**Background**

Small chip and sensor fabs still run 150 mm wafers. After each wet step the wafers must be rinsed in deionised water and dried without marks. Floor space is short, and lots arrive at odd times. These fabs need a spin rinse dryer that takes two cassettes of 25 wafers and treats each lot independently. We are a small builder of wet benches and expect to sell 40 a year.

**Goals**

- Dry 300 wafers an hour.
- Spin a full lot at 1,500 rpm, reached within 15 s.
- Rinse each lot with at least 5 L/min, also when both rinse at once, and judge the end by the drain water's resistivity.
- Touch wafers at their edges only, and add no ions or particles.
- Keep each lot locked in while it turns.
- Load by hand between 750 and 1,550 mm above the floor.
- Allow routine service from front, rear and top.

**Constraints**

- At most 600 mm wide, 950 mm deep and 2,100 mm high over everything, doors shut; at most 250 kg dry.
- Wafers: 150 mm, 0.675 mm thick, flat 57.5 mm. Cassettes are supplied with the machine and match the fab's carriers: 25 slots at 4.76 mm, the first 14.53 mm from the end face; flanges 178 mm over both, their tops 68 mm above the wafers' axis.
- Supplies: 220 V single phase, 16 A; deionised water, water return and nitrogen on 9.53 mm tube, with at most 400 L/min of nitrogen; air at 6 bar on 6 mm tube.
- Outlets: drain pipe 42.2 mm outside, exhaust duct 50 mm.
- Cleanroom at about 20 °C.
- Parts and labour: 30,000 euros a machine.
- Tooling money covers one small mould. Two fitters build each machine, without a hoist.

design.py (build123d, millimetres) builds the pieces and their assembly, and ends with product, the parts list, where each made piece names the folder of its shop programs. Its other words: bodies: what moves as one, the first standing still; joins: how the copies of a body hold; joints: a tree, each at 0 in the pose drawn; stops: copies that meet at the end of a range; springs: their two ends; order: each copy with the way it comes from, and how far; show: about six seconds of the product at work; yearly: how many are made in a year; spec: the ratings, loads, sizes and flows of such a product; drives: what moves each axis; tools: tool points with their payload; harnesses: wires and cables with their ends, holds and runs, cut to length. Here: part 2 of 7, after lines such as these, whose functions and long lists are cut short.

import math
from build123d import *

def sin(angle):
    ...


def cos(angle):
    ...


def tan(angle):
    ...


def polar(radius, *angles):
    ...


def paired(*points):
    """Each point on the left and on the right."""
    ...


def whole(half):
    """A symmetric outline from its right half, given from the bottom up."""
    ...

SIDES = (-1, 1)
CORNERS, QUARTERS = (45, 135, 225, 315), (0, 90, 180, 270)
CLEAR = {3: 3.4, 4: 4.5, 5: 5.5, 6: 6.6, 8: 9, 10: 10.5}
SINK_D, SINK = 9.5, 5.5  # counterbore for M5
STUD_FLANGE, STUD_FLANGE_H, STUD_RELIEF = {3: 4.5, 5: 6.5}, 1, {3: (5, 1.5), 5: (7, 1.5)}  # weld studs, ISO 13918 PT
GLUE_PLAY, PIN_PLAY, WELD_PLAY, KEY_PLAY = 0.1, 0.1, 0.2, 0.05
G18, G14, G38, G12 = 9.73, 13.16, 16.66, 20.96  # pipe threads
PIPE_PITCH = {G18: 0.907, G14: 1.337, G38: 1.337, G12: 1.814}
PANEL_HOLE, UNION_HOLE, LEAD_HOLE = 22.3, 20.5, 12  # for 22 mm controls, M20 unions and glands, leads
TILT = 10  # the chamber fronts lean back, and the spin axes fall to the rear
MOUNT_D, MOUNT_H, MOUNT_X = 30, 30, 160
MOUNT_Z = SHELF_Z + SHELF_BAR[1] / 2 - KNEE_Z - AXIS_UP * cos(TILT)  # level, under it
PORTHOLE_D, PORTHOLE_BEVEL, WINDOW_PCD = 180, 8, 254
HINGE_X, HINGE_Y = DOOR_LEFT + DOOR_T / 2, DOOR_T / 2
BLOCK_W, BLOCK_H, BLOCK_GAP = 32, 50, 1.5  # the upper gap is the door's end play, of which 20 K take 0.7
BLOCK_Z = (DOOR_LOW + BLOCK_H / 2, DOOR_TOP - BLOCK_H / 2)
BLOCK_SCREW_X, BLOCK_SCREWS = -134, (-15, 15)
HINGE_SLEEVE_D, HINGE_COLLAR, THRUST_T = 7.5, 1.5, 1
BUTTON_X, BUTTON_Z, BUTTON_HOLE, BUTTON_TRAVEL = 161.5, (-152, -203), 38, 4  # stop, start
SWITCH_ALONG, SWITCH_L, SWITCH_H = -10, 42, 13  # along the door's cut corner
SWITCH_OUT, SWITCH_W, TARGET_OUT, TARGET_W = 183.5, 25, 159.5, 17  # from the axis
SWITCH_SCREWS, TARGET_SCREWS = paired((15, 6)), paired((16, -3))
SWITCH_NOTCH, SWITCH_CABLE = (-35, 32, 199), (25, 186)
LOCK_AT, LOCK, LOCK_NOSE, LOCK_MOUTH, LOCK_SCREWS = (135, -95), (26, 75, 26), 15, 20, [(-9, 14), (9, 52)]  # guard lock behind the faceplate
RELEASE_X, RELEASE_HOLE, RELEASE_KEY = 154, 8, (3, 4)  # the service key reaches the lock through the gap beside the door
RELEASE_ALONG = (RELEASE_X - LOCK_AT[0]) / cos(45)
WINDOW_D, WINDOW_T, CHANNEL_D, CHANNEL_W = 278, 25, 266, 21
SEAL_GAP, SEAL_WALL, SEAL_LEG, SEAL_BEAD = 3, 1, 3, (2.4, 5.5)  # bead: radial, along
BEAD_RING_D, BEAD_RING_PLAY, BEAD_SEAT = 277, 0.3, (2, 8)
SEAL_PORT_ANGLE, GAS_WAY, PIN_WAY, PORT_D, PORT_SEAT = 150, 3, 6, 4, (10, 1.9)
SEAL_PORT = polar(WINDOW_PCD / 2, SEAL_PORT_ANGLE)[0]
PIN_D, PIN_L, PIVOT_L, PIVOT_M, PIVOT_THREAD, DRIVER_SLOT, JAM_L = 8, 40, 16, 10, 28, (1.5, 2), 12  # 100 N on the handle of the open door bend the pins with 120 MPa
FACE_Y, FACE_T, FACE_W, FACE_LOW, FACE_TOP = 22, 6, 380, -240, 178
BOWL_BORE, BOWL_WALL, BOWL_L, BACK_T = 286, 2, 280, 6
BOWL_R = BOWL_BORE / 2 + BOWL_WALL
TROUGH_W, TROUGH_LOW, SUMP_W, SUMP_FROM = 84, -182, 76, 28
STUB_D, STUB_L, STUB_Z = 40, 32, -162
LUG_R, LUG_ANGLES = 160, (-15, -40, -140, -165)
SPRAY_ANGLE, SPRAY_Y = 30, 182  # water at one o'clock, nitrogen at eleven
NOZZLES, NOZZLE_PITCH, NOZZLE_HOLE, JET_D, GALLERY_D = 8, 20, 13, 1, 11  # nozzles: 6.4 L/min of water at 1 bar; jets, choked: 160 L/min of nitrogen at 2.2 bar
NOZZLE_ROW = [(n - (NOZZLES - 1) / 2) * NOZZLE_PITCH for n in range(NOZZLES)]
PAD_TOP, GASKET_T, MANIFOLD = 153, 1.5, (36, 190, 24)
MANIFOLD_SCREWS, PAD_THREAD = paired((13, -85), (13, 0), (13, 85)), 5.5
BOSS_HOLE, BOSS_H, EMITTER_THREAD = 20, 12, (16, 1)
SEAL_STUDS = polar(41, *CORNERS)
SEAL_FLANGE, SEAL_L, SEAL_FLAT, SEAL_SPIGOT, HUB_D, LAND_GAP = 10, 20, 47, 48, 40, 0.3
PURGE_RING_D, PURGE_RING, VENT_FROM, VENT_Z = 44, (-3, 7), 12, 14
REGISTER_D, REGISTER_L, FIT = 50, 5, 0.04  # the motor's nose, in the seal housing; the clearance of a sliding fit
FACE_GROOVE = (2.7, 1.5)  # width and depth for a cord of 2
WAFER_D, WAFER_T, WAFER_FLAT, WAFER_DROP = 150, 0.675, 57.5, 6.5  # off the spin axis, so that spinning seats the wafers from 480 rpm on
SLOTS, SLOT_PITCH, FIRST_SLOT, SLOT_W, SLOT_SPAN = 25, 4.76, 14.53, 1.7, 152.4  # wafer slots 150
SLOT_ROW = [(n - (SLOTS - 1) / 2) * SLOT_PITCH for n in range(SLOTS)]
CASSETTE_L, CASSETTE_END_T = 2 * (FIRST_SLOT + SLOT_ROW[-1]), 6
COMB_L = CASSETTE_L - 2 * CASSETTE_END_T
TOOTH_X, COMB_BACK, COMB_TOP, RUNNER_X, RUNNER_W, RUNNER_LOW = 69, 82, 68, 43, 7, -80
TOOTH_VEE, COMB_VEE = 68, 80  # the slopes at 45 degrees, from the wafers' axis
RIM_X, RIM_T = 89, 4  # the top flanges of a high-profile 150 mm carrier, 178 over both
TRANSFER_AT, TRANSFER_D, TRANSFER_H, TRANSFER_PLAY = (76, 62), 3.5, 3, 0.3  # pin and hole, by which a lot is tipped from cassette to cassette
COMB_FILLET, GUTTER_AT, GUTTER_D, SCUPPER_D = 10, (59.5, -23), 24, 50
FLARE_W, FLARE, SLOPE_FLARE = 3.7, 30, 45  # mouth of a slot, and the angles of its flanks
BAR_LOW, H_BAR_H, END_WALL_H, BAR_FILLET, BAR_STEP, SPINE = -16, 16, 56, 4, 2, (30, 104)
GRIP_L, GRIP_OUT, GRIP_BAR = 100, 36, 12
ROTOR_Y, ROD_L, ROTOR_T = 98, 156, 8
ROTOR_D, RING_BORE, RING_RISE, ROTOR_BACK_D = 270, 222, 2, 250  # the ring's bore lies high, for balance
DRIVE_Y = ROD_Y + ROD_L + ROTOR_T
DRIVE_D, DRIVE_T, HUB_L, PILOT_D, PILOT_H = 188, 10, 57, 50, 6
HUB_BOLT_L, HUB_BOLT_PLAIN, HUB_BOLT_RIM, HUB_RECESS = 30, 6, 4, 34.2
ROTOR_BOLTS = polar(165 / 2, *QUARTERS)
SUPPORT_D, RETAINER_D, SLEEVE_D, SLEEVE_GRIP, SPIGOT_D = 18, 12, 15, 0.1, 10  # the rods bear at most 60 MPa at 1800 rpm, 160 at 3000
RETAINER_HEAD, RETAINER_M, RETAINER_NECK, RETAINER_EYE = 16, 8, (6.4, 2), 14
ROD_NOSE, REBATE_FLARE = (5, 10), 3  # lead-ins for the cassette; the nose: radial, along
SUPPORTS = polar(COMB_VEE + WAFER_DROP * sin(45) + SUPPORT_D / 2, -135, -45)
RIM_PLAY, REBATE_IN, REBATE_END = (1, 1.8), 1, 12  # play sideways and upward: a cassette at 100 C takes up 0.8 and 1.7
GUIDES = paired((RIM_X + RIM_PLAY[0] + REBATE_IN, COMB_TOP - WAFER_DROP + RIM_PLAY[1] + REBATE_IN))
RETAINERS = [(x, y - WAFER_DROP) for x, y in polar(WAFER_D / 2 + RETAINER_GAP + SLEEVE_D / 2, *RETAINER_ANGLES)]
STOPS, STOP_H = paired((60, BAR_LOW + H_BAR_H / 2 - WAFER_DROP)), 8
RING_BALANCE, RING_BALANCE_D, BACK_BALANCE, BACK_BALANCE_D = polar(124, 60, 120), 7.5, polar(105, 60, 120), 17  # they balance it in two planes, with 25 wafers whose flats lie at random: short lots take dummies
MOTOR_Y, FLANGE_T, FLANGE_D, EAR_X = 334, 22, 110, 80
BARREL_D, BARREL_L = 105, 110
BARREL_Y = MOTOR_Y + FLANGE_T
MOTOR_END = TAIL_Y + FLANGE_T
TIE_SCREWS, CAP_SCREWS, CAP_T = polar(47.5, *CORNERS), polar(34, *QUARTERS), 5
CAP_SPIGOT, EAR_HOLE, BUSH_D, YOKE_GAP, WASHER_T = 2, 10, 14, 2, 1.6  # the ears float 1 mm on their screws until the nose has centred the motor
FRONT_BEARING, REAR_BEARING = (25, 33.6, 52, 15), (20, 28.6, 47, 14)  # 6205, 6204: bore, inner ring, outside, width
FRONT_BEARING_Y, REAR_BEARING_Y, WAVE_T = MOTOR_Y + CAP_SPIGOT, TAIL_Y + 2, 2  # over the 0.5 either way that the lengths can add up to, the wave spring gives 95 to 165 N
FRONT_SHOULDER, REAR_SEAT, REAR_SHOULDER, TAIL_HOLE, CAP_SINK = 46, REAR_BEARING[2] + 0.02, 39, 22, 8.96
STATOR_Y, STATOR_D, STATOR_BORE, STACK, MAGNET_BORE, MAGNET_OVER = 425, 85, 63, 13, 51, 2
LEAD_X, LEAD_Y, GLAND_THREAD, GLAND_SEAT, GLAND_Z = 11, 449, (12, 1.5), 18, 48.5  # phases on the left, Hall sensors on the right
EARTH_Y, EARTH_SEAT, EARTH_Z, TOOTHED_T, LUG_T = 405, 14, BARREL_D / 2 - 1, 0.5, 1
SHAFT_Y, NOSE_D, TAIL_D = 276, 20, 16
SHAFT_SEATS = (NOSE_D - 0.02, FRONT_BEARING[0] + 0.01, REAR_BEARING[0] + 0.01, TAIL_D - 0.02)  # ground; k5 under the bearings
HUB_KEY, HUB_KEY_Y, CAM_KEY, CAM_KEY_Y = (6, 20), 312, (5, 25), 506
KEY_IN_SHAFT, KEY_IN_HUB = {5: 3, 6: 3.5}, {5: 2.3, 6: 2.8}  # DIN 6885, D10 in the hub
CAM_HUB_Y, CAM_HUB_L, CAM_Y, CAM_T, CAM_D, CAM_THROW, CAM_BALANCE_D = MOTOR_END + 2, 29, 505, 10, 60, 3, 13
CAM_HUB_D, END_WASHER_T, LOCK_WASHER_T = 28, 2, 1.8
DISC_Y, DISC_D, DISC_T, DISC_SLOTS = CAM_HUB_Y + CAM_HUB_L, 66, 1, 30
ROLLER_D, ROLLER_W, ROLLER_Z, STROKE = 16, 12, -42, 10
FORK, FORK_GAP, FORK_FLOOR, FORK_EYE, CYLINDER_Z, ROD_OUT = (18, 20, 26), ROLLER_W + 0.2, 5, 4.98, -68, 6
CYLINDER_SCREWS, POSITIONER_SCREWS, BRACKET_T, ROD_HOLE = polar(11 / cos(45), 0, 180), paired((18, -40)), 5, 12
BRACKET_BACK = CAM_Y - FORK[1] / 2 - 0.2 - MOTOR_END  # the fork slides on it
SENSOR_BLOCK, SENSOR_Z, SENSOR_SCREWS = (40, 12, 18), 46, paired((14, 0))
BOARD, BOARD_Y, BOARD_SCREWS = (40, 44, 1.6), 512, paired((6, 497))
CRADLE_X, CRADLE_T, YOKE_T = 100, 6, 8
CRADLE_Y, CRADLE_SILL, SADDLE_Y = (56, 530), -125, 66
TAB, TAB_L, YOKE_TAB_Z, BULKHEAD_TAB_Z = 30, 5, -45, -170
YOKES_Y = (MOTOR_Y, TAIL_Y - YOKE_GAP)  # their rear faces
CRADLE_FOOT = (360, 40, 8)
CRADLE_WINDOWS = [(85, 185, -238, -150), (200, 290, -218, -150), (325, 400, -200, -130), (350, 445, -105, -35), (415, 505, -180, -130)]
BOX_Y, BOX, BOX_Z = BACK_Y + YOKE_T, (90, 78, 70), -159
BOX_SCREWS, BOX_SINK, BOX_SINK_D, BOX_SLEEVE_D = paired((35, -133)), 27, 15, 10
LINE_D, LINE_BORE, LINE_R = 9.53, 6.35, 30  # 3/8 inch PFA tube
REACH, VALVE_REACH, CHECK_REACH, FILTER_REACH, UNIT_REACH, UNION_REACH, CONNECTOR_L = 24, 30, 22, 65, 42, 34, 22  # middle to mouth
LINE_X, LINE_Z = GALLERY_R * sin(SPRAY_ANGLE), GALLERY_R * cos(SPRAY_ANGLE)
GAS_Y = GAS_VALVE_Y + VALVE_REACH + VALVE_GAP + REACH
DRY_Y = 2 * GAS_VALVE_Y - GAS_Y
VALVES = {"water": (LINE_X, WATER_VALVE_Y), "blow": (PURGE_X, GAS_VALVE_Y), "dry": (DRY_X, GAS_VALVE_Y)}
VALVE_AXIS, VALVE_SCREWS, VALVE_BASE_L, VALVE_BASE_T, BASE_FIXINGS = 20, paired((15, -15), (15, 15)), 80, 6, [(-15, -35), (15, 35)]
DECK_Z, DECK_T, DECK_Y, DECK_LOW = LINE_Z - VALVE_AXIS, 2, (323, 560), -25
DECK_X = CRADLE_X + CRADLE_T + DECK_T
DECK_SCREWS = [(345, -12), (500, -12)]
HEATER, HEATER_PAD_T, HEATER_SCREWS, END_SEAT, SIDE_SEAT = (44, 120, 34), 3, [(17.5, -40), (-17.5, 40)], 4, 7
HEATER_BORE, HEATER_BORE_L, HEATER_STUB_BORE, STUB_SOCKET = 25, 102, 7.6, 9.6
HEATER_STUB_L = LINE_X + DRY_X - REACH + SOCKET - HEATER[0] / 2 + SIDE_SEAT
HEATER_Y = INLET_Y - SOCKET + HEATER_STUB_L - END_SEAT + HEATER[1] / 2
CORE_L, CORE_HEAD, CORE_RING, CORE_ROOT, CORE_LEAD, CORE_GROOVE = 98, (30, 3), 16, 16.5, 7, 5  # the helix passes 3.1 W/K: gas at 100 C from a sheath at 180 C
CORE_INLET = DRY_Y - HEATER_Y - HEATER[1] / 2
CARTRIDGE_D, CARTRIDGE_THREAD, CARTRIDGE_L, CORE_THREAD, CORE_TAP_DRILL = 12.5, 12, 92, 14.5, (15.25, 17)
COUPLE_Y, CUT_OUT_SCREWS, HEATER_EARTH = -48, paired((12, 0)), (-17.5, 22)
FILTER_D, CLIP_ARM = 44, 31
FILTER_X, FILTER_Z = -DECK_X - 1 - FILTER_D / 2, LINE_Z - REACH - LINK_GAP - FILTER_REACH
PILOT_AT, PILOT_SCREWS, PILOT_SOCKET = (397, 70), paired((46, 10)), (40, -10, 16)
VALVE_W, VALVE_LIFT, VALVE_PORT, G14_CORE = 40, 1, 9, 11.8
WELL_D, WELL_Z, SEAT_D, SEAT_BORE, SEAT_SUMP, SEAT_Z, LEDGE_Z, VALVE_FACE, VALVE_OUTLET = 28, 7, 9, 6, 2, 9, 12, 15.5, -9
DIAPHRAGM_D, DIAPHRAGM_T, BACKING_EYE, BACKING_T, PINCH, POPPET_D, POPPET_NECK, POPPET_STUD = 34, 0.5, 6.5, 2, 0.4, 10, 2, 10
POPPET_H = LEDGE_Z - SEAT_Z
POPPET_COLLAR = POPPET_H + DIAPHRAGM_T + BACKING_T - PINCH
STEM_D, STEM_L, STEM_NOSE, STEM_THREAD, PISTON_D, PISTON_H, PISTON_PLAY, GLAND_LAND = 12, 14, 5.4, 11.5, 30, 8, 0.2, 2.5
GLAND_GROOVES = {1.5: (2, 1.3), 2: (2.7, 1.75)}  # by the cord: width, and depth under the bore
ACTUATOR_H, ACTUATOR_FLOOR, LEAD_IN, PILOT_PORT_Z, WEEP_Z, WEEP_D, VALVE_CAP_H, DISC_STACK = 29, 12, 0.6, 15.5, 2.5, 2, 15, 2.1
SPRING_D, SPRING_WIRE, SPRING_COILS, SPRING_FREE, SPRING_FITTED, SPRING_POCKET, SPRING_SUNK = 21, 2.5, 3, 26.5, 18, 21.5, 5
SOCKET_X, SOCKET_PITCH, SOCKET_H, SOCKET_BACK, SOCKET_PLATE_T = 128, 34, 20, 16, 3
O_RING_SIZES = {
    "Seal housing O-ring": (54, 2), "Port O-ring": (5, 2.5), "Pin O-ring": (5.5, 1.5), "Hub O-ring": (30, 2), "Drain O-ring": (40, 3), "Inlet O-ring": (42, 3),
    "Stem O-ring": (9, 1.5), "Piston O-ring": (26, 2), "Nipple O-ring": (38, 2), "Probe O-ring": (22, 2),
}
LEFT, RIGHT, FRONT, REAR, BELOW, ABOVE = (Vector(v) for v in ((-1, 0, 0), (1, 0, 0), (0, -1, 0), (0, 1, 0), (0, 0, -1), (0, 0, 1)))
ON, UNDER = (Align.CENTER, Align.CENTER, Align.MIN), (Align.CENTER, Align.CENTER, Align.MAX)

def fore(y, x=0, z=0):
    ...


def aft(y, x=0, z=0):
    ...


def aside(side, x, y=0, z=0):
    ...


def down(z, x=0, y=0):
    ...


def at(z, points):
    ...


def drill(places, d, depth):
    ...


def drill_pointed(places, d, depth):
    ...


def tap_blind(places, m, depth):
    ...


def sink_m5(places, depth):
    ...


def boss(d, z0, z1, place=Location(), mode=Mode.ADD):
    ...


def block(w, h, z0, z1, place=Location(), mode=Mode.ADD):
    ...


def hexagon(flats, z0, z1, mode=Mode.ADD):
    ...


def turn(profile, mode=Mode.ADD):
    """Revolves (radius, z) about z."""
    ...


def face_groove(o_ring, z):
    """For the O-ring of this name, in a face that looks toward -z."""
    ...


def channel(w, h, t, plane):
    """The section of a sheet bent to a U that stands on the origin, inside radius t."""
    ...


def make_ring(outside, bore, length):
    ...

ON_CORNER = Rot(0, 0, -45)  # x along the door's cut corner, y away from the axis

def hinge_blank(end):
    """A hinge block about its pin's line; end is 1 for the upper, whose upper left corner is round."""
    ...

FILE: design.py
def make_lower_hinge_block():
    with BuildPart() as hinge:
        hinge_blank(-1)
        drill([fore(-BLOCK_H / 2, 0, FACE_Y - HINGE_Y)], PIVOT_M, BLOCK_H)
        drill_pointed([fore(-BLOCK_H / 2, 0, FACE_Y - HINGE_Y)], CLEAR[PIVOT_M], BLOCK_H - PIVOT_THREAD - JAM_L)
    return hinge.part


def make_hinge_sleeve():
    bore, r, collar, length = CLEAR[5] / 2, (HINGE_SLEEVE_D - PIN_PLAY) / 2, (SINK_D - PIN_PLAY) / 2, FACE_Y - SINK
    with BuildPart() as sleeve:  # it takes the screw's force off the plastic; its collar holds the block
        turn([(bore, 0), (r, 0), (r, length - HINGE_COLLAR), (collar, length - HINGE_COLLAR), (collar, length), (bore, length)])
    return sleeve.part


def make_upper_hinge_pin():
    r = PIN_D / 2
    with BuildPart() as pin:  # hollow: it feeds the door seal
        turn([(GAS_WAY / 2, 0), (r - 0.5, 0), (r, 1), (r, 5), (2.85, 5), (2.85, 7), (r, 7), (r, PIN_L / 2 - 1), (r + 0.04, PIN_L / 2), (r + 0.04, PIN_L - 1), (r - 0.5, PIN_L), (GAS_WAY / 2, PIN_L)])
    return pin.part


def make_lower_hinge_pin():
    r, crest = PIN_D / 2, PIVOT_M / 2
    with BuildPart() as pin:  # screwed up or down by 0.5, it sets the door's height
        turn([(0, -PIVOT_THREAD), (crest - 1, -PIVOT_THREAD), (crest, 1 - PIVOT_THREAD), (crest, 0), (r, 0), (r, PIVOT_L - 1), (r - 0.6, PIVOT_L), (0, PIVOT_L)])
        block(2 * PIVOT_M, DRIVER_SLOT[0], -PIVOT_THREAD, DRIVER_SLOT[1] - PIVOT_THREAD, mode=Mode.SUBTRACT)
    return pin.part


def make_window():
    r, floor = WINDOW_D / 2, CHANNEL_D / 2
    with BuildPart() as window:  # its lip and the door are the walls of the seal's channel
        turn([(0, 0), (floor - 0.6, 0), (floor, -1.5), (floor, -CHANNEL_W), (r, -CHANNEL_W), (r, 2 - WINDOW_T), (r - 2, -WINDOW_T), (0, -WINDOW_T)])
        tap_blind(at(0, polar(WINDOW_PCD / 2, *CORNERS)), 5, 12)
        drill(at(0, [SEAL_PORT]), PORT_D, CHANNEL_W / 2 + 2)
        drill([Rot(0, 0, SEAL_PORT_ANGLE) * aside(1, r, 0, -CHANNEL_W / 2)], GAS_WAY, r - WINDOW_PCD / 2)
    return window.part


def make_door_seal():
    crown, outer, inner = BOWL_BORE / 2 - SEAL_GAP, CHANNEL_W / 2, CHANNEL_W / 2 - SEAL_LEG
    heel, tip = CHANNEL_D / 2 + BEAD_SEAT[0], outer - SEAL_BEAD[1]
    sole = heel - SEAL_BEAD[0]
    side = [(crown, outer - SEAL_WALL), (crown - SEAL_WALL, outer), (sole + 0.5, outer), (sole, outer - 1), (sole, tip + 1), (sole + 0.5, tip), (heel, tip), (heel, inner), (crown - SEAL_WALL, inner)]
    with BuildPart() as seal:  # its beads hook under the bead ring, which squeezes them by a sixth on the window. Vented, as here, it clears the bowl; 0.6 bar swells it to the bore, 1.5 bar seals
        turn([*side, *((r, -z) for r, z in reversed(side))])
    return seal.part


def make_bead_ring():
    bore, seat, edge, land = CHANNEL_D / 2 + BEAD_RING_PLAY, CHANNEL_D / 2 + BEAD_SEAT[0], CHANNEL_W / 2 - SEAL_LEG, CHANNEL_W / 2 - BEAD_SEAT[1]
    side = [(BEAD_RING_D / 2, edge), (seat, edge), (seat, land), (bore, land)]
    with BuildPart() as ring:  # it lies inside the door seal, and traps its legs against the door and the window's lip
        turn([*side, *((r, -z) for r, z in reversed(side))])
        drill([aside(1, BEAD_RING_D / 2)], GAS_WAY, BEAD_RING_D - CHANNEL_D)
    return ring.part


def make_switch_spacer():
    with BuildPart() as spacer:
        Box(SWITCH_L, SWITCH_W, FACE_Y, align=UNDER)
        drill(at(0, SWITCH_SCREWS), CLEAR[4], FACE_Y)
    return spacer.part


# Bowl
def make_faceplate():
    with BuildPart() as plate:
        with BuildSketch():
            with Locations((0, (FACE_TOP + FACE_LOW) / 2)):
                RectangleRounded(FACE_W, FACE_TOP - FACE_LOW, 6)
            Circle(BOWL_R + 0.1, mode=Mode.SUBTRACT)
        extrude(amount=-FACE_T)
        drill(at(0, [(BUTTON_X, z) for z in BUTTON_Z]), PANEL_HOLE, FACE_T)
        drill(at(0, [(HINGE_X, BLOCK_Z[1]), *((BLOCK_SCREW_X, z + v) for z in BLOCK_Z for v in BLOCK_SCREWS)]), 5, FACE_T)
        drill([ON_CORNER * Pos(SWITCH_ALONG + x, SWITCH_OUT + y) for x, y in SWITCH_SCREWS], 4, FACE_T)
        drill([ON_CORNER * Pos(SWITCH_CABLE)], LEAD_HOLE, FACE_T)
        drill([Pos(LOCK_AT)], LOCK_MOUTH, FACE_T)
        drill([Pos(LOCK_AT) * ON_CORNER * Pos(0, RELEASE_ALONG)], RELEASE_HOLE, FACE_T)
        drill([Pos(LOCK_AT) * ON_CORNER * Pos(-x, y) for x, y in LOCK_SCREWS], 4, FACE_T)
    return plate.part


def make_bowl_shell():
    spread = math.degrees(math.asin((MANIFOLD[0] + WELD_PLAY) / BOWL_BORE))
    with BuildPart() as shell:  # rolled; the seam lies at the bottom
        boss(2 * BOWL_R, 0, BOWL_L)
        boss(BOWL_BORE, 0, BOWL_L, mode=Mode.SUBTRACT)
        block(SUMP_W, 40, SUMP_FROM, BOWL_L, Pos(0, -BOWL_R), Mode.SUBTRACT)
        with BuildSketch(Plane.XY.offset(SPRAY_Y - FACE_Y)):  # windows for the manifolds' pads
            for middle in (90 - SPRAY_ANGLE, 90 + SPRAY_ANGLE):
                Polygon(*polar(BOWL_R / 2, middle + spread, middle - spread), *polar(2 * BOWL_R, middle - spread, middle + spread), align=None)
        extrude(amount=(MANIFOLD[1] + WELD_PLAY) / 2, both=True, mode=Mode.SUBTRACT)
        drill([aft(BOWL_R + 1, 0, SPRAY_Y - FACE_Y)], BOSS_HOLE + WELD_PLAY, 6)
    return shell.part


def make_trough():
    top = -math.sqrt(BOWL_R**2 - (TROUGH_W / 2 - BOWL_WALL) ** 2)
    with BuildPart() as trough:
        extrude(channel(TROUGH_W, top - TROUGH_LOW, BOWL_WALL, Plane.XY), BOWL_L - FACE_T)
    return trough.part


def make_bowl_back():
    with BuildPart() as back:
        with BuildSketch():
            Circle(BOWL_R + 3)
            with Locations((0, STUB_Z + 5)):
                RectangleRounded(TROUGH_W + 8, 64, 6)
            for angle in LUG_ANGLES:
                with Locations(*polar(LUG_R - 10, angle)):
                    SlotCenterToCenter(20, 20, rotation=angle)
        extrude(amount=-BACK_T)
        drill([Pos()], SEAL_SPIGOT, BACK_T)
        drill([Pos(0, STUB_Z)], STUB_D + WELD_PLAY, BACK_T)
        drill(at(0, polar(LUG_R, *LUG_ANGLES)), 6, BACK_T)
    return back.part


def make_drain_stub():
    return make_ring(STUB_D, STUB_D - 2 * BOWL_WALL, STUB_L)


def make_manifold_pad():
    with BuildPart() as pad:  # let into the shell, flush with its bore, and welded through
        block(*MANIFOLD[:2], -12, 0)
        boss(BOWL_BORE, -MANIFOLD[1], MANIFOLD[1], aft(0, 0, -PAD_TOP), Mode.SUBTRACT)
        drill([Pos(0, y) for y in NOZZLE_ROW], NOZZLE_HOLE, 12)
        tap_blind(at(0, MANIFOLD_SCREWS), 4, PAD_THREAD)
    return pad.part


def make_manifold_gasket():
    with BuildPart() as gasket:
        block(*MANIFOLD[:2], 0, GASKET_T)
        drill([Pos(0, y, GASKET_T) for y in NOZZLE_ROW], NOZZLE_HOLE, GASKET_T)
        drill(at(GASKET_T, MANIFOLD_SCREWS), CLEAR[4], GASKET_T)
    return gasket.part


def make_manifold(outlet):
    w, length, h = MANIFOLD
    with BuildPart() as manifold:
        block(w, length, 0, h)
        drill([aft(length / 2, 0, h / 2)], GALLERY_D, length - 18)
        drill([aft(length / 2, 0, h / 2)], G14, 12)
        drill([aft(length / 2, 0, h / 2)], G14_CORE, 12 + 2.5 * PIPE_PITCH[G14])
        drill([down(0, 0, y) for y in NOZZLE_ROW], outlet, h / 2)
        drill(at(h, MANIFOLD_SCREWS), CLEAR[4], h)
    return manifold.part


def make_water_manifold():
    return make_manifold(G18)


def make_gas_manifold():
    return make_manifold(JET_D)


def make_emitter_boss():
    bore = EMITTER_THREAD[0] / 2
    with BuildPart() as socket:
        turn([(bore, -BOWL_WALL), (BOSS_HOLE / 2, -BOWL_WALL), (BOSS_HOLE / 2, 0), (14, 0), (14, BOSS_H - 0.5), (13.5, BOSS_H), (bore, BOSS_H)])
    return socket.part


def make_seal_housing():
    land, spigot, seat = HUB_D / 2 + LAND_GAP, (SEAL_SPIGOT - WELD_PLAY) / 2, REGISTER_D / 2
    with BuildPart() as housing:  # nothing rubs: filtered nitrogen fills the ring between two lands and blows out both ways, and the room behind them drains. Lands and register are bored in one set-up
        turn([(land, -BACK_T), (spigot - 0.5, -BACK_T), (spigot, 0.5 - BACK_T), (spigot, 0), (48, 0), (48, SEAL_FLANGE), (32, SEAL_FLANGE), (32, SEAL_L), (seat + 0.5, SEAL_L), (seat, SEAL_L - 0.5),
              (seat, VENT_FROM), (land, VENT_FROM)])
        boss(PURGE_RING_D, *PURGE_RING, mode=Mode.SUBTRACT)
        drill([fore(-32, 0, VENT_Z)], GAS_WAY, 9)
        face_groove("Seal housing O-ring", 0)
        drill(at(SEAL_FLANGE, SEAL_STUDS), CLEAR[5], SEAL_FLANGE)
        drill([down(0, x, y) for x, y in SEAL_STUDS], *STUD_RELIEF[5])
        block(30, 2, 0, SEAL_FLANGE, Pos(0, SEAL_FLAT + 1), Mode.SUBTRACT)
        tap_blind([aft(SEAL_FLAT, 0, SEAL_FLANGE / 2)], 5, 6)
        drill([aft(SEAL_FLAT, 0, SEAL_FLANGE / 2)], GAS_WAY, SEAL_FLAT - PURGE_RING_D / 2 + 1)
    return housing.part


# Rotor
def make_rotor_ring():
    with BuildPart() as ring:
        with BuildSketch():
            Circle(ROTOR_D / 2)
            with Locations((0, RING_RISE)):
                Circle(RING_BORE / 2, mode=Mode.SUBTRACT)
            for rods, width, start in ((SUPPORTS, SUPPORT_D, SUPPORT_D / 4), (RETAINERS, RETAINER_EYE, 0)):
                for x, y in rods:  # a finger reaches in to each
                    with Locations(Location((x, y), math.degrees(math.atan2(y, x))) * Pos(start, 0)):
                        Rectangle(RING_BORE / 2 + RING_RISE - math.hypot(x, y), width, align=(Align.MIN, Align.CENTER))
            with Locations(*RETAINERS):
                Circle(RETAINER_EYE / 2)
            with Locations(*SUPPORTS, *GUIDES):
                Circle(SUPPORT_D / 2, mode=Mode.SUBTRACT)  # these rods are cradled from outside
        extrude(amount=ROTOR_T)
        drill(at(ROTOR_T, RETAINERS), RETAINER_M, ROTOR_T)
        drill(at(ROTOR_T, RING_BALANCE), RING_BALANCE_D, ROTOR_T)
    return ring.part


def make_rotor_back():
    with BuildPart() as back:
        boss(ROTOR_BACK_D, 0, ROTOR_T)
        drill([Pos(0, 0, ROTOR_T)], PILOT_D, ROTOR_T)
        for rods, d in ((SUPPORTS + GUIDES, SUPPORT_D), (RETAINERS, RETAINER_HEAD), (STOPS, SPIGOT_D)):
            drill(at(ROTOR_T, rods), d, ROTOR_T)
        drill(at(ROTOR_T, ROTOR_BOLTS), CLEAR[6], ROTOR_T)
        drill(at(ROTOR_T, BACK_BALANCE), BACK_BALANCE_D, ROTOR_T)
    return back.part


def make_support_rod():
    r, front = SUPPORT_D / 2, ROD_L + ROTOR_T
    with BuildPart() as rod:  # bright bar, h9
        turn([(0, -ROTOR_T), (r - 1.5, -ROTOR_T), (r, 1.5 - ROTOR_T), (r, front), (r - ROD_NOSE[0], front + ROD_NOSE[1]), (0, front + ROD_NOSE[1])])
    return rod.part


def make_guide_rod():
    wall, front, tip = -REBATE_IN, ROD_L + ROTOR_T, ROD_L + ROTOR_T + ROD_NOSE[1]
    with BuildPart() as rod:  # its rebate holds a flange of the cassette down, and takes the comb's centrifugal force
        add(make_support_rod())
        with BuildSketch(Plane.XZ.offset(REBATE_IN)), Locations((wall - REBATE_END / 2, (STOP_H + tip) / 2)):
            SlotCenterToCenter(tip - STOP_H, REBATE_END, rotation=90)
        extrude(amount=SUPPORT_D, mode=Mode.SUBTRACT)
        for plane, way in ((Plane.XZ, 1), (Plane.YZ, -1)):
            with BuildSketch(plane.offset(way * REBATE_IN)):
                Polygon((wall, front), (wall + REBATE_FLARE, tip), (wall, tip), align=None)
            extrude(amount=way * SUPPORT_D, mode=Mode.SUBTRACT)
    return rod.part


def make_retaining_rod():
    head, r, neck, crest, tip = RETAINER_HEAD / 2, (RETAINER_D + SLEEVE_GRIP) / 2, RETAINER_NECK[0] / 2, RETAINER_M / 2, ROD_L + ROTOR_T
    with BuildPart() as rod:  # with its sleeve pressed on, it goes in through the polished rotor's back and screws into the ring; the drive plate behind its head keeps it there
        turn([(0, -ROTOR_T), (head, -ROTOR_T), (head, 0), (r, 0), (r, ROD_L - 2), (r - 0.5, ROD_L), (neck, ROD_L), (neck, ROD_L + RETAINER_NECK[1]), (crest, ROD_L + RETAINER_NECK[1]),
              (crest, tip - 0.8), (crest - 0.8, tip), (0, tip)])
        block(2 * RETAINER_HEAD, DRIVER_SLOT[0], -ROTOR_T, DRIVER_SLOT[1] - ROTOR_T, mode=Mode.SUBTRACT)
    return rod.part


def make_cassette_stop():
    with BuildPart() as stop:
        boss(SUPPORT_D, 0, STOP_H)
        boss(SPIGOT_D - FIT, -ROTOR_T, 0)
        ends = stop.edges().filter_by(GeomType.CIRCLE).group_by(Axis.Z)
        chamfer(ends[0] + ends[-1], 0.5)
    return stop.part


def make_rod_sleeve():
    return make_ring(SLEEVE_D, RETAINER_D, ROD_L)  # whole, and tight on its rod from the head to the ring, so that no water gets under it


def make_drive_plate():
    hub, bore = HUB_D / 2, NOSE_D / 2
    with BuildPart() as plate:
        turn([(bore, -PILOT_H), (PILOT_D / 2 - 1, -PILOT_H), (PILOT_D / 2 - 0.02, 1 - PILOT_H), (PILOT_D / 2 - 0.02, 0), (DRIVE_D / 2, 0), (DRIVE_D / 2, DRIVE_T - 1), (DRIVE_D / 2 - 1, DRIVE_T),
              (hub + 8, DRIVE_T), (hub, DRIVE_T + 8), (hub, HUB_L - 0.8), (hub - 0.5, HUB_L), (bore, HUB_L)])
        block(HUB_KEY[0] + KEY_PLAY, 2 * KEY_IN_HUB[HUB_KEY[0]], -PILOT_H, HUB_L, Pos(0, bore), Mode.SUBTRACT)
        drill(at(DRIVE_T, ROTOR_BOLTS), 6, DRIVE_T)
        drill([down(-PILOT_H)], HUB_RECESS, FACE_GROOVE[1])
    return plate.part


def make_hub_bolt():
    with BuildPart() as bolt:  # M10; the O-ring under its head keeps water out of the hub
        turn([(0, -HUB_BOLT_L), (4, -HUB_BOLT_L), (5, 1 - HUB_BOLT_L), (5, 0), (19.5, 0), (19.5, HUB_BOLT_RIM - 1), (18.5, HUB_BOLT_RIM), (0, HUB_BOLT_RIM)])
        hexagon(18, HUB_BOLT_RIM, HUB_BOLT_RIM + 5)
    return bolt.part


# Cassette
def comb_section(top=COMB_TOP):
    """The right comb: the rotor's rods bear on its outer slope and on its flange, and take its centrifugal force."""
    inner, outer, heel, under = TOOTH_VEE / cos(45), COMB_VEE / cos(45), RUNNER_X + RUNNER_W, COMB_TOP - RIM_T
    hollows = [(heel, heel - outer), (COMB_BACK, under - (RIM_X - COMB_BACK))]
    with BuildSketch() as section:
        Polygon((RUNNER_X, RUNNER_LOW), (heel, RUNNER_LOW), hollows[0], (COMB_BACK, COMB_BACK - outer), hollows[1], (RIM_X, under), (RIM_X, top), (TOOTH_X, top),
                (TOOTH_X, TOOTH_X - inner), (RUNNER_X, RUNNER_X - inner), align=None)
        fillet([section.vertices().sort_by_distance(corner)[0] for corner in hollows], COMB_FILLET)
    return section.sketch


def flares():
    """Start, end and flank angle of the slots' lead-ins: across the top, down the teeth and down their slope."""
    inner = TOOTH_VEE / cos(45)
    knee = (sum(GUTTER_AT) + inner) / 2
    return [(Vector(SLOT_SPAN / 2, COMB_TOP), Vector(TOOTH_X - 2, COMB_TOP), FLARE), (Vector(TOOTH_X, COMB_TOP + TRANSFER_H + 2), Vector(TOOTH_X, GUTTER_AT[1]), FLARE),
            (Vector(knee, knee - inner), Vector(RUNNER_X - 3, RUNNER_X - 3 - inner), SLOPE_FLARE)]


def make_cassette_comb():
    floor, seat = SLOT_SPAN / 2, WAFER_D / 2 / cos(45)
    with BuildPart() as comb:  # turned end for end, it is the left one
        extrude(comb_section(), COMB_L / 2, both=True)
        drill(at(COMB_L / 2, [GUTTER_AT]), GUTTER_D, COMB_L)
        with BuildSketch(*[Plane.XY.offset(z - SLOT_W / 2) for z in SLOT_ROW]):
            Polygon((0, -seat), (floor, floor - seat), (floor, COMB_TOP), (0, COMB_TOP), align=None)
            with Locations(GUTTER_AT):
                Circle(SCUPPER_D / 2)  # breaks through where spinning gathers the water
        extrude(amount=SLOT_W, mode=Mode.SUBTRACT)
        for start, end, angle in flares():
            with BuildSketch(Plane(start, ABOVE, end - start)), Locations(*[(z, 0) for z in SLOT_ROW]):
                Polygon((-FLARE_W / 2, 0), (0, -FLARE_W / 2 / tan(angle)), (FLARE_W / 2, 0), (0, 1), align=None)
            extrude(amount=(end - start).length, mode=Mode.SUBTRACT)
        with Locations(*[aft(COMB_TOP, floor, z) for z in SLOT_ROW]):
            Cone(0, FLARE_W / 2, FLARE_W / 2 / tan(FLARE), align=UNDER, mode=Mode.SUBTRACT)
        x, z = TRANSFER_AT
        boss(TRANSFER_D - TRANSFER_PLAY, 0, TRANSFER_H, aft(COMB_TOP, x, z))
        drill_pointed([aft(COMB_TOP, x, -z)], TRANSFER_D, TRANSFER_H + 1)
    return comb.part


def cassette_end_blank(bar):
    """The outlines of both combs, joined by a bar of this height; the bar steps in between the combs and sets their span for welding."""
    with BuildSketch() as outline:
        add(comb_section())
        with Locations((0, BAR_LOW)):
            Rectangle(TOOTH_X, bar, align=Align.MIN)
        fillet(outline.vertices().filter_by_position(Axis.X, TOOTH_X - 1, TOOTH_X + 1).sort_by(Axis.Y)[:3], BAR_FILLET)
    extrude(outline.sketch, CASSETTE_END_T)
    with BuildSketch() as step:
        add(outline.sketch)
        with Locations((0, BAR_LOW - BAR_FILLET)):
            Rectangle(TOOTH_X, bar + 2 * BAR_FILLET, align=Align.MIN, mode=Mode.INTERSECT)
    extrude(step.sketch, CASSETTE_END_T + BAR_STEP)
    mirror(about=Plane.YZ)


def make_cassette_h_bar():
    with BuildPart() as end:
        cassette_end_blank(H_BAR_H)
    return end.part


def make_cassette_end_wall():
    with BuildPart() as end:  # a higher bar than the other end's, crossed by an upright spine
        cassette_end_blank(END_WALL_H)
        block(*SPINE, 0, CASSETTE_END_T + BAR_STEP)
        fillet(end.edges().filter_by(Axis.Z).filter_by(lambda edge: math.isclose(abs(edge.center().X), SPINE[0] / 2)), BAR_FILLET)
    return end.part


def make_cassette_handle():
    with BuildPart() as handle:  # it also keeps a reversed cassette from going home
        extrude(channel(GRIP_L, GRIP_OUT, GRIP_BAR, Plane.XY), GRIP_BAR)
    return handle.part


# Motor
def keyway(key, y, d):
    with BuildSketch(aft(d / 2, 0, y - SHAFT_Y)) as slot:
        SlotOverall(key[1], key[0], rotation=90)
    extrude(slot.sketch, -KEY_IN_SHAFT[key[0]], mode=Mode.SUBTRACT)


def make_motor_shaft():
    magnet, end = STATOR_Y - MAGNET_OVER, DISC_Y + DISC_T - 0.3
    nose, front, rear, tail = SHAFT_SEATS
    steps = [(nose, DRIVE_Y + HUB_L + 1), (front, FRONT_BEARING_Y + FRONT_BEARING[3]), (31, magnet - 5), (54, magnet), (MAGNET_BORE - 0.03, STATOR_Y + STACK + MAGNET_OVER),
             (26, REAR_BEARING_Y), (rear, CAM_HUB_Y), (tail, end)]
    with BuildPart() as shaft:
        start = SHAFT_Y
        for d, y in steps:
            boss(d, start - SHAFT_Y, y - SHAFT_Y)
            start = y
        chamfer([face.outer_wire().edge() for face in shaft.faces().filter_by(Axis.Z)], 0.5)
        keyway(HUB_KEY, HUB_KEY_Y, NOSE_D)
        keyway((CAM_KEY[0], 3 * CAM_KEY[1]), CAM_KEY_Y + CAM_KEY[1], TAIL_D)  # it runs out, for the speed disc's tab
        tap_blind([down(0)], 10, 21)
        tap_blind([Pos(0, 0, end - SHAFT_Y)], 6, 16)
    return shaft.part


def make_shaft_spacer():
    return make_ring(32, FRONT_BEARING[0] + 0.1, FRONT_BEARING_Y - DRIVE_Y - HUB_L)

def flange_blank(ear_hole):
    """An end of the motor: its outer face lies on z = 0, its spigot points to +z."""
    with BuildSketch() as outline:
        Circle(FLANGE_D / 2)
        lean = math.degrees(math.acos((FLANGE_D / 2 - 12) / EAR_X))
        (x0, y0), (x1, y1) = polar(FLANGE_D / 2, lean)[0], polar(12, lean)[0]
        Polygon(*whole([(x0, -y0), (EAR_X + x1, -y1), (EAR_X + x1, y1), (x0, y0)]), align=None)
        with Locations(*paired((EAR_X, 0))):
            Circle(12)
    extrude(outline.sketch, FLANGE_T)
    boss(STATOR_D, FLANGE_T, FLANGE_T + 3)
    drill(at(FLANGE_T, paired((EAR_X, 0))), ear_hole, FLANGE_T)
    sink_m5([down(0, x, y) for x, y in TIE_SCREWS], FLANGE_T)


def make_front_flange():
    with BuildPart() as flange:
        flange_blank(EAR_HOLE)
        drill([down(0)], FRONT_BEARING[2], CAP_SPIGOT + FRONT_BEARING[3])
        drill([down(0)], FRONT_SHOULDER, FLANGE_T + 3)
        tap_blind([down(0, x, y) for x, y in CAP_SCREWS], 4, 9)
    return flange.part


def make_rear_flange():
    floor = MOTOR_END - REAR_BEARING_Y - REAR_BEARING[3] - WAVE_T
    with BuildPart() as flange:
        flange_blank(BUSH_D)
        boss(REAR_SEAT, floor, FLANGE_T + 3, mode=Mode.SUBTRACT)  # the outer ring floats against the wave spring
        boss(REAR_SHOULDER, floor - 1.5, floor, mode=Mode.SUBTRACT)
        boss(TAIL_HOLE, 0, floor, mode=Mode.SUBTRACT)
        tap_blind([down(0, x, y) for x, y in POSITIONER_SCREWS], 5, 11)
        tap_blind([down(0, x, SENSOR_Z) for x, _ in SENSOR_SCREWS], 4, 9)
    return flange.part


def make_motor_barrel():
    r, seat, shoulder = BARREL_D / 2, (STATOR_D + 0.05) / 2, STATOR_Y - BARREL_Y
    with BuildPart() as barrel:
        turn([(seat, 0.5), (seat + 0.5, 0), (r, 0), (r, BARREL_L), (seat + 0.5, BARREL_L), (seat, BARREL_L - 0.5), (seat, shoulder), (seat - 2, shoulder), (seat - 2, 4), (seat, 4)])
        tap_blind([*at(BARREL_L, TIE_SCREWS), *(down(0, x, y) for x, y in TIE_SCREWS)], 5, 10)
        block(BARREL_D, GLAND_SEAT, GLAND_Z, r, aft(0, 0, LEAD_Y - BARREL_Y), Mode.SUBTRACT)  # seat of the leads' glands
        drill([aft(GLAND_Z, side * LEAD_X, LEAD_Y - BARREL_Y) for side in SIDES], GLAND_THREAD[0], 12)
        drill([aft(r, 0, EARTH_Y - BARREL_Y)], EARTH_SEAT, r - EARTH_Z)  # bare face for the protective earth
        tap_blind([aft(EARTH_Z, 0, EARTH_Y - BARREL_Y)], 4, 7)
    return barrel.part


def make_bearing_cap():
    spigot, nose, tip, hub = (FRONT_BEARING[2] - FIT) / 2, (REGISTER_D - FIT) / 2, CAP_T + REGISTER_L, HUB_D / 2 + 0.5
    with BuildPart() as cap:  # its spigot in the bearing's seat and its nose in the seal housing hold the lands within 0.1 of the shaft's axis
        turn([(23, -CAP_SPIGOT), (spigot, -CAP_SPIGOT), (spigot, 0), (40, 0), (40, CAP_T), (nose, CAP_T), (nose, tip - 1), (nose - 1, tip), (hub, tip), (hub, CAP_T), (16.5, CAP_T), (16.5, 0), (23, 0)])
        with Locations(*at(CAP_T, CAP_SCREWS)):
            CounterSinkHole(CLEAR[4] / 2, CAP_SINK / 2, counter_sink_angle=90)
    return cap.part


def make_motor_bush():
    return make_ring(BUSH_D - FIT, EAR_HOLE, FLANGE_T + 2 * YOKE_GAP)  # a rear ear slides on it: the front yoke alone places the motor along its axis


def make_stop_cam():
    with BuildPart() as cam:  # an eccentric whose low point, a notch, lies under the upright rotor
        with BuildSketch(Plane.XY.offset(CAM_Y - CAM_HUB_Y)):
            with Locations((0, CAM_THROW)):
                Circle(CAM_D / 2)
            with Locations((0, ROLLER_Z + STROKE - 0.5)):
                Circle(ROLLER_D / 2 + 0.5, mode=Mode.SUBTRACT)
        extrude(amount=CAM_T / 2, both=True)
        boss(CAM_HUB_D, 0, CAM_HUB_L)
        boss(TAIL_D, 0, CAM_HUB_L, mode=Mode.SUBTRACT)
        block(CAM_KEY[0] + KEY_PLAY, 2 * KEY_IN_HUB[CAM_KEY[0]], 0, CAM_HUB_L, Pos(0, TAIL_D / 2), Mode.SUBTRACT)
        drill(at(CAM_HUB_L, polar(23, 50, 90, 130)), CAM_BALANCE_D, CAM_HUB_L)  # they balance the throw
    return cam.part


def make_speed_disc():
    with BuildPart() as disc:
        with BuildSketch():
            Circle(DISC_D / 2)
            Circle(TAIL_D / 2 + 0.1, mode=Mode.SUBTRACT)
            with Locations((0, TAIL_D / 2)):
                Rectangle(CAM_KEY[0] - 0.2, 5)
            with PolarLocations(DISC_D / 2, DISC_SLOTS, 90):
                Rectangle(10, 2, mode=Mode.SUBTRACT)
            with Locations((0, DISC_D / 2)):
                Rectangle(5, 10, mode=Mode.SUBTRACT)  # the wide slot marks upright
        extrude(amount=DISC_T)
    return disc.part


def make_positioner_bracket():
    back = MOTOR_END - CAM_Y
    with BuildPart() as bracket:
        block(50, 30, 0, BRACKET_T, Pos(0, back + 15))
        block(50, BRACKET_BACK, 0, 35, Pos(0, back + BRACKET_BACK / 2))
        drill([Pos(0, 0, BRACKET_T)], ROD_HOLE, BRACKET_T)
        drill(at(BRACKET_T, CYLINDER_SCREWS), CLEAR[5], BRACKET_T)
        drill([fore(back, x, z - CYLINDER_Z) for x, z in POSITIONER_SCREWS], CLEAR[5], BRACKET_BACK)
    return bracket.part


def make_roller_fork():
    w, length, h = FORK
    with BuildPart() as fork:
        block(w, length, 0, h)
        block(w, FORK_GAP, FORK_FLOOR, h, mode=Mode.SUBTRACT)
        drill([down(0)], CLEAR[6], FORK_FLOOR)
        drill([fore(-length / 2, 0, ROLLER_Z - CYLINDER_Z - ROD_OUT)], FORK_EYE, length)
    return fork.part


def make_board_bracket():
    with BuildPart() as bracket:
        Box(*SENSOR_BLOCK, align=ON)
        drill(at(SENSOR_BLOCK[2], SENSOR_SCREWS), CLEAR[4], SENSOR_BLOCK[2])
        drill([fore(-SENSOR_BLOCK[1] / 2, x, y - MOTOR_END) for x, y in BOARD_SCREWS], 3, SENSOR_BLOCK[1])
    return bracket.part


def make_speed_board():
    with BuildPart() as board:  # its slotted light barrier straddles the speed disc
        Box(*BOARD, align=ON)
        drill([Pos(x, BOARD_Y - y, BOARD[2]) for x, y in BOARD_SCREWS], 3.2, BOARD[2])
    return board.part


# Cradle
def make_cradle_side():
    front, rear = CRADLE_Y
    sole = [(y, (MOUNT_Z + MOUNT_H + CRADLE_FOOT[2] + y * sin(TILT)) / cos(TILT)) for y in CRADLE_Y]  # level in the cabinet
    with BuildPart() as side:
        with BuildSketch():
            Polygon(*sole, (rear, 0), (BOX_Y, 0), (BOX_Y, CRADLE_SILL), (front, CRADLE_SILL), align=None)
            for y0, y1, z0, z1 in CRADLE_WINDOWS:
                with Locations(((y0 + y1) / 2, (z0 + z1) / 2)):
                    RectangleRounded(y1 - y0, z1 - z0, 12, mode=Mode.SUBTRACT)
            with Locations((BOX_Y - YOKE_T / 2, BULKHEAD_TAB_Z), *[(y - YOKE_T / 2, YOKE_TAB_Z) for y in YOKES_Y]):
                Rectangle(YOKE_T + WELD_PLAY, TAB + WELD_PLAY, mode=Mode.SUBTRACT)  # tabs place bulkhead and yokes for welding
        extrude(amount=CRADLE_T)
        drill(at(CRADLE_T, DECK_SCREWS), 5, CRADLE_T)
    return side.part


def make_cradle_foot():
    with BuildPart() as foot:
        with BuildSketch():
            RectangleRounded(*CRADLE_FOOT[:2], 6)
        extrude(amount=CRADLE_FOOT[2])
        drill(at(CRADLE_FOOT[2], paired((MOUNT_X, 0))), CLEAR[8], CRADLE_FOOT[2])
    return foot.part


def make_saddle():
    with BuildPart() as saddle:
        with BuildSketch():
            Polygon(*whole([(CRADLE_X, -270), (CRADLE_X, CRADLE_SILL)]), align=None)
            Circle(BOWL_R, mode=Mode.SUBTRACT)
            RectangleRounded(TROUGH_W + 6, 6 - 2 * TROUGH_LOW, 6, mode=Mode.SUBTRACT)
            with Locations((0, -228)):
                RectangleRounded(150, 44, 12, mode=Mode.SUBTRACT)
        extrude(amount=CRADLE_T)
    return saddle.part


def make_bulkhead():
    with BuildPart() as bulkhead:
        with BuildSketch():
            Polygon(*whole([(CRADLE_X, -220), (CRADLE_X, CRADLE_SILL), (130, CRADLE_SILL), (165, -60), (165, -28)]), align=None)
            Circle(70, mode=Mode.SUBTRACT)
            with Locations((0, BULKHEAD_TAB_Z)):
                Rectangle(2 * (CRADLE_X + TAB_L), TAB)
        extrude(amount=YOKE_T)
        drill([Pos(0, STUB_Z, YOKE_T)], STUB_D + 1, YOKE_T)
        drill(at(YOKE_T, polar(LUG_R, *LUG_ANGLES)), CLEAR[6], YOKE_T)
        drill(at(YOKE_T, BOX_SCREWS), 6, YOKE_T)
    return bulkhead.part


def make_motor_yoke():
    with BuildPart() as yoke:
        with BuildSketch():
            Polygon(*whole([(CRADLE_X, -95), (CRADLE_X, 14)]), align=None)
            with Locations((0, YOKE_TAB_Z)):
                Rectangle(2 * (CRADLE_X + TAB_L), TAB)
            with Locations((0, 20)):
                SlotCenterToCenter(40, BARREL_D + 2, rotation=90, mode=Mode.SUBTRACT)
        extrude(amount=YOKE_T)
        drill(at(YOKE_T, paired((EAR_X, 0))), 8, YOKE_T)
    return yoke.part


def make_socket_plate():
    reach = SOCKET_X - CRADLE_X - CRADLE_T
    with BuildPart() as plate:
        with BuildSketch():
            SlotCenterToCenter(SOCKET_PITCH, SOCKET_PITCH, rotation=90)
            Rectangle(reach, 2 * SOCKET_PITCH, align=(Align.MAX, Align.CENTER))
        extrude(amount=-SOCKET_PLATE_T)
        drill([Pos(0, side * SOCKET_PITCH / 2) for side in SIDES], UNION_HOLE, SOCKET_PLATE_T)
    return plate.part


def make_valve_deck():
    front, rear = DECK_Y
    with BuildPart() as deck:  # its top lies on z = 0; it also guards the cam and the speed disc
        extrude(channel(2 * DECK_X, DECK_Z - DECK_LOW, DECK_T, Plane((0, front, 0), (1, 0, 0), (0, 1, 0))), rear - front)
        for side, y, length in ((-1, 415, 130), (1, 500, 80)):
            with BuildSketch(aside(side, side * DECK_X, y, -68)):
                RectangleRounded(length, 90, 12)
            extrude(amount=-DECK_T, mode=Mode.SUBTRACT)
        drill([aside(side, side * DECK_X, y, z - DECK_Z) for side in SIDES for y, z in DECK_SCREWS], CLEAR[5], DECK_T)
        drill([Pos(x + u, y + v) for x, y in VALVES.values() for u, v in BASE_FIXINGS], 4, DECK_T)
        drill([Pos(u - LINE_X, HEATER_Y + v) for u, v in HEATER_SCREWS], 4, DECK_T)
        drill([aside(-1, -DECK_X, GAS_Y - CLIP_ARM, FILTER_Z - DECK_Z), *(aside(1, DECK_X, PILOT_AT[0] + u, PILOT_AT[1] + v - DECK_Z) for u, v in PILOT_SCREWS)], 4, DECK_T)
    return deck.part


def make_heater_body():
    w, length, h = HEATER
    with BuildPart() as body:  # gas enters at the side, winds forward round the core and leaves at the end
        Box(*HEATER)
        drill_pointed([aft(length / 2)], HEATER_BORE, HEATER_BORE_L)
        for port, seat in ((fore(-length / 2), END_SEAT), (aside(1, w / 2, DRY_Y - HEATER_Y), SIDE_SEAT)):
            drill([port], STUB_SOCKET, seat)
            drill([port], HEATER_STUB_BORE, 14)
        drill(at(h / 2, HEATER_SCREWS), CLEAR[4], h)
        drill([Pos(0, COUPLE_Y, h / 2)], 6, h / 2)
        tap_blind(at(h / 2, CUT_OUT_SCREWS), 3, 5)
        tap_blind(at(h / 2, [HEATER_EARTH]), 4, 7)  # for the protective earth
    return body.part


def make_heater_core():
    r, root, (head, top) = (HEATER_BORE - FIT) / 2, CORE_ROOT / 2, CORE_HEAD
    low, high = CORE_INLET - CORE_LEAD / 2, CORE_INLET + CORE_LEAD / 2
    with BuildPart() as core:  # the cartridge sits dry in its bore, and heats the body and its cut-out through metal
        turn([(0, -CORE_L), (r, -CORE_L), (r, low), (CORE_RING / 2, low), (CORE_RING / 2, high), (r, high), (r, 0), (head / 2, 0), (head / 2, top), (0, top)])
        with BuildLine() as one_turn:
            Helix(CORE_LEAD, CORE_LEAD, root)
        with BuildSketch(Plane.XZ) as section, Locations((root, 0)):
            Rectangle(CORE_GROOVE, CORE_GROOVE, align=(Align.MIN, Align.CENTER))
        groove = sweep(section.sketch, one_turn.line, is_frenet=True, mode=Mode.PRIVATE)
        for n in range(math.ceil((CORE_L + high) / CORE_LEAD)):
            with Locations((0, 0, CORE_INLET - (n + 1) * CORE_LEAD)):
                add(groove, mode=Mode.SUBTRACT)
        drill_pointed([Pos(0, 0, top)], CARTRIDGE_D, CARTRIDGE_L + 2)
        drill([Pos(0, 0, top)], G38, CORE_THREAD)
        drill([Pos(0, 0, top)], *CORE_TAP_DRILL)
    return core.part


def make_heater_pad():
    with BuildPart() as pad:
        block(HEATER[0], HEATER[1] - 20, 0, HEATER_PAD_T)
        drill(at(HEATER_PAD_T, HEATER_SCREWS), CLEAR[4], HEATER_PAD_T)
    return pad.part


def make_heater_stub():
    return make_ring(LINE_D, HEATER_STUB_BORE, HEATER_STUB_L)  # weld end 9.53


# Diaphragm valve
def make_valve_base():
    with BuildPart() as base:  # the valve is screwed together on it and tested, before it goes on the deck
        with BuildSketch():
            RectangleRounded(VALVE_W, VALVE_BASE_L, 3)
        extrude(amount=VALVE_BASE_T)
        drill(at(VALVE_BASE_T, VALVE_SCREWS), 4, VALVE_BASE_T)
        drill(at(VALVE_BASE_T, BASE_FIXINGS), CLEAR[4], VALVE_BASE_T)
    return base.part


def make_valve_body():
    with BuildPart() as body:  # the medium enters at the rear, rises through the seat, and leaves the well at the front
        block(VALVE_W, 2 * VALVE_REACH, VALVE_BASE_T - VALVE_AXIS, VALVE_FACE)
        boss(DIAPHRAGM_D + PIN_PLAY, LEDGE_Z, VALVE_FACE, mode=Mode.SUBTRACT)
        boss(WELL_D, WELL_Z, LEDGE_Z, mode=Mode.SUBTRACT)
        boss(SEAT_D, WELL_Z, SEAT_Z)
        drill_pointed(at(SEAT_Z, [(0, 0), (0, VALVE_OUTLET)]), SEAT_BORE, SEAT_Z + SEAT_SUMP)
        drill_pointed([aft(VALVE_REACH)], LINE_BORE, VALVE_REACH)
        drill_pointed([fore(-VALVE_REACH)], LINE_BORE, VALVE_REACH + VALVE_OUTLET)
        for d, depth in ((G14, VALVE_PORT), (G14_CORE, VALVE_PORT + 2.5 * PIPE_PITCH[G14])):  # G1/4, ISO 228: the adapters' O-rings seal on the end faces
            drill([aft(VALVE_REACH), fore(-VALVE_REACH)], d, depth)
        drill(at(VALVE_FACE, VALVE_SCREWS), CLEAR[4], VALVE_FACE + VALVE_AXIS)
    return body.part


def make_diaphragm_backing():
    return make_ring(DIAPHRAGM_D, BACKING_EYE, BACKING_T)


def make_diaphragm():
    r, rim, web = POPPET_D / 2, DIAPHRAGM_D / 2, POPPET_H + DIAPHRAGM_T
    collar, neck, tip = BACKING_EYE / 2, POPPET_COLLAR + POPPET_NECK, POPPET_COLLAR + POPPET_STUD
    with BuildPart() as diaphragm:  # poppet, web and M5 stud in one, so that only PTFE is wetted; the web flexes, and the rubber backing keeps its rim pinched
        turn([(0, 0), (r, 0), (r, POPPET_H), (rim, POPPET_H), (rim, web), (collar, web), (collar, POPPET_COLLAR), (1.9, POPPET_COLLAR), (1.9, neck), (2.5, neck), (2.5, tip - 0.6), (1.9, tip), (0, tip)])
    return diaphragm.part


def make_valve_cylinder():
    with BuildPart() as cylinder:  # its spigot pinches the diaphragm's rim; a leak on either side shows at the weep hole
        block(VALVE_W, VALVE_W, 0, ACTUATOR_H)
        boss(DIAPHRAGM_D, SEAT_Z + POPPET_COLLAR - VALVE_FACE, 0)
        boss(WELL_D, LEDGE_Z - VALVE_FACE, 0, mode=Mode.SUBTRACT)
        for bore in ((PISTON_D, ACTUATOR_FLOOR, ACTUATOR_H), (STEM_D, 0, ACTUATOR_FLOOR)):
            boss(*bore, mode=Mode.SUBTRACT)
            chamfer(cylinder.edges(Select.LAST).filter_by(GeomType.CIRCLE).sort_by(Axis.Z)[-1], LEAD_IN)
        drill([fore(-VALVE_W / 2, 0, PILOT_PORT_Z)], 5, (VALVE_W - PISTON_D) / 2 + 1)
        drill([aft(VALVE_W / 2, 0, WEEP_Z)], WEEP_D, VALVE_W / 2)
        drill(at(ACTUATOR_H, VALVE_SCREWS), CLEAR[4], ACTUATOR_H)
    return cylinder.part


def gland_middle(o_ring):
    return GLAND_LAND + GLAND_GROOVES[O_RING_SIZES[o_ring][1]][0] / 2


def make_valve_piston():
    with BuildPart() as piston:
        for bore, z, length, o_ring in ((STEM_D, 0, STEM_L, "Stem O-ring"), (PISTON_D, STEM_L, PISTON_H, "Piston O-ring")):
            width, depth = GLAND_GROOVES[O_RING_SIZES[o_ring][1]]
            r, root, low = (bore - PISTON_PLAY) / 2, bore / 2 - depth, z + GLAND_LAND
            turn([(0, z), (r, z), (r, low), (root, low), (root, low + width), (r, low + width), (r, z + length), (0, z + length)])
        boss(POPPET_D, -STEM_NOSE, 0)
        drill([Pos(0, 0, STEM_L + PISTON_H)], SPRING_POCKET, SPRING_SUNK)
        tap_blind([down(-STEM_NOSE)], 5, STEM_THREAD)
    return piston.part
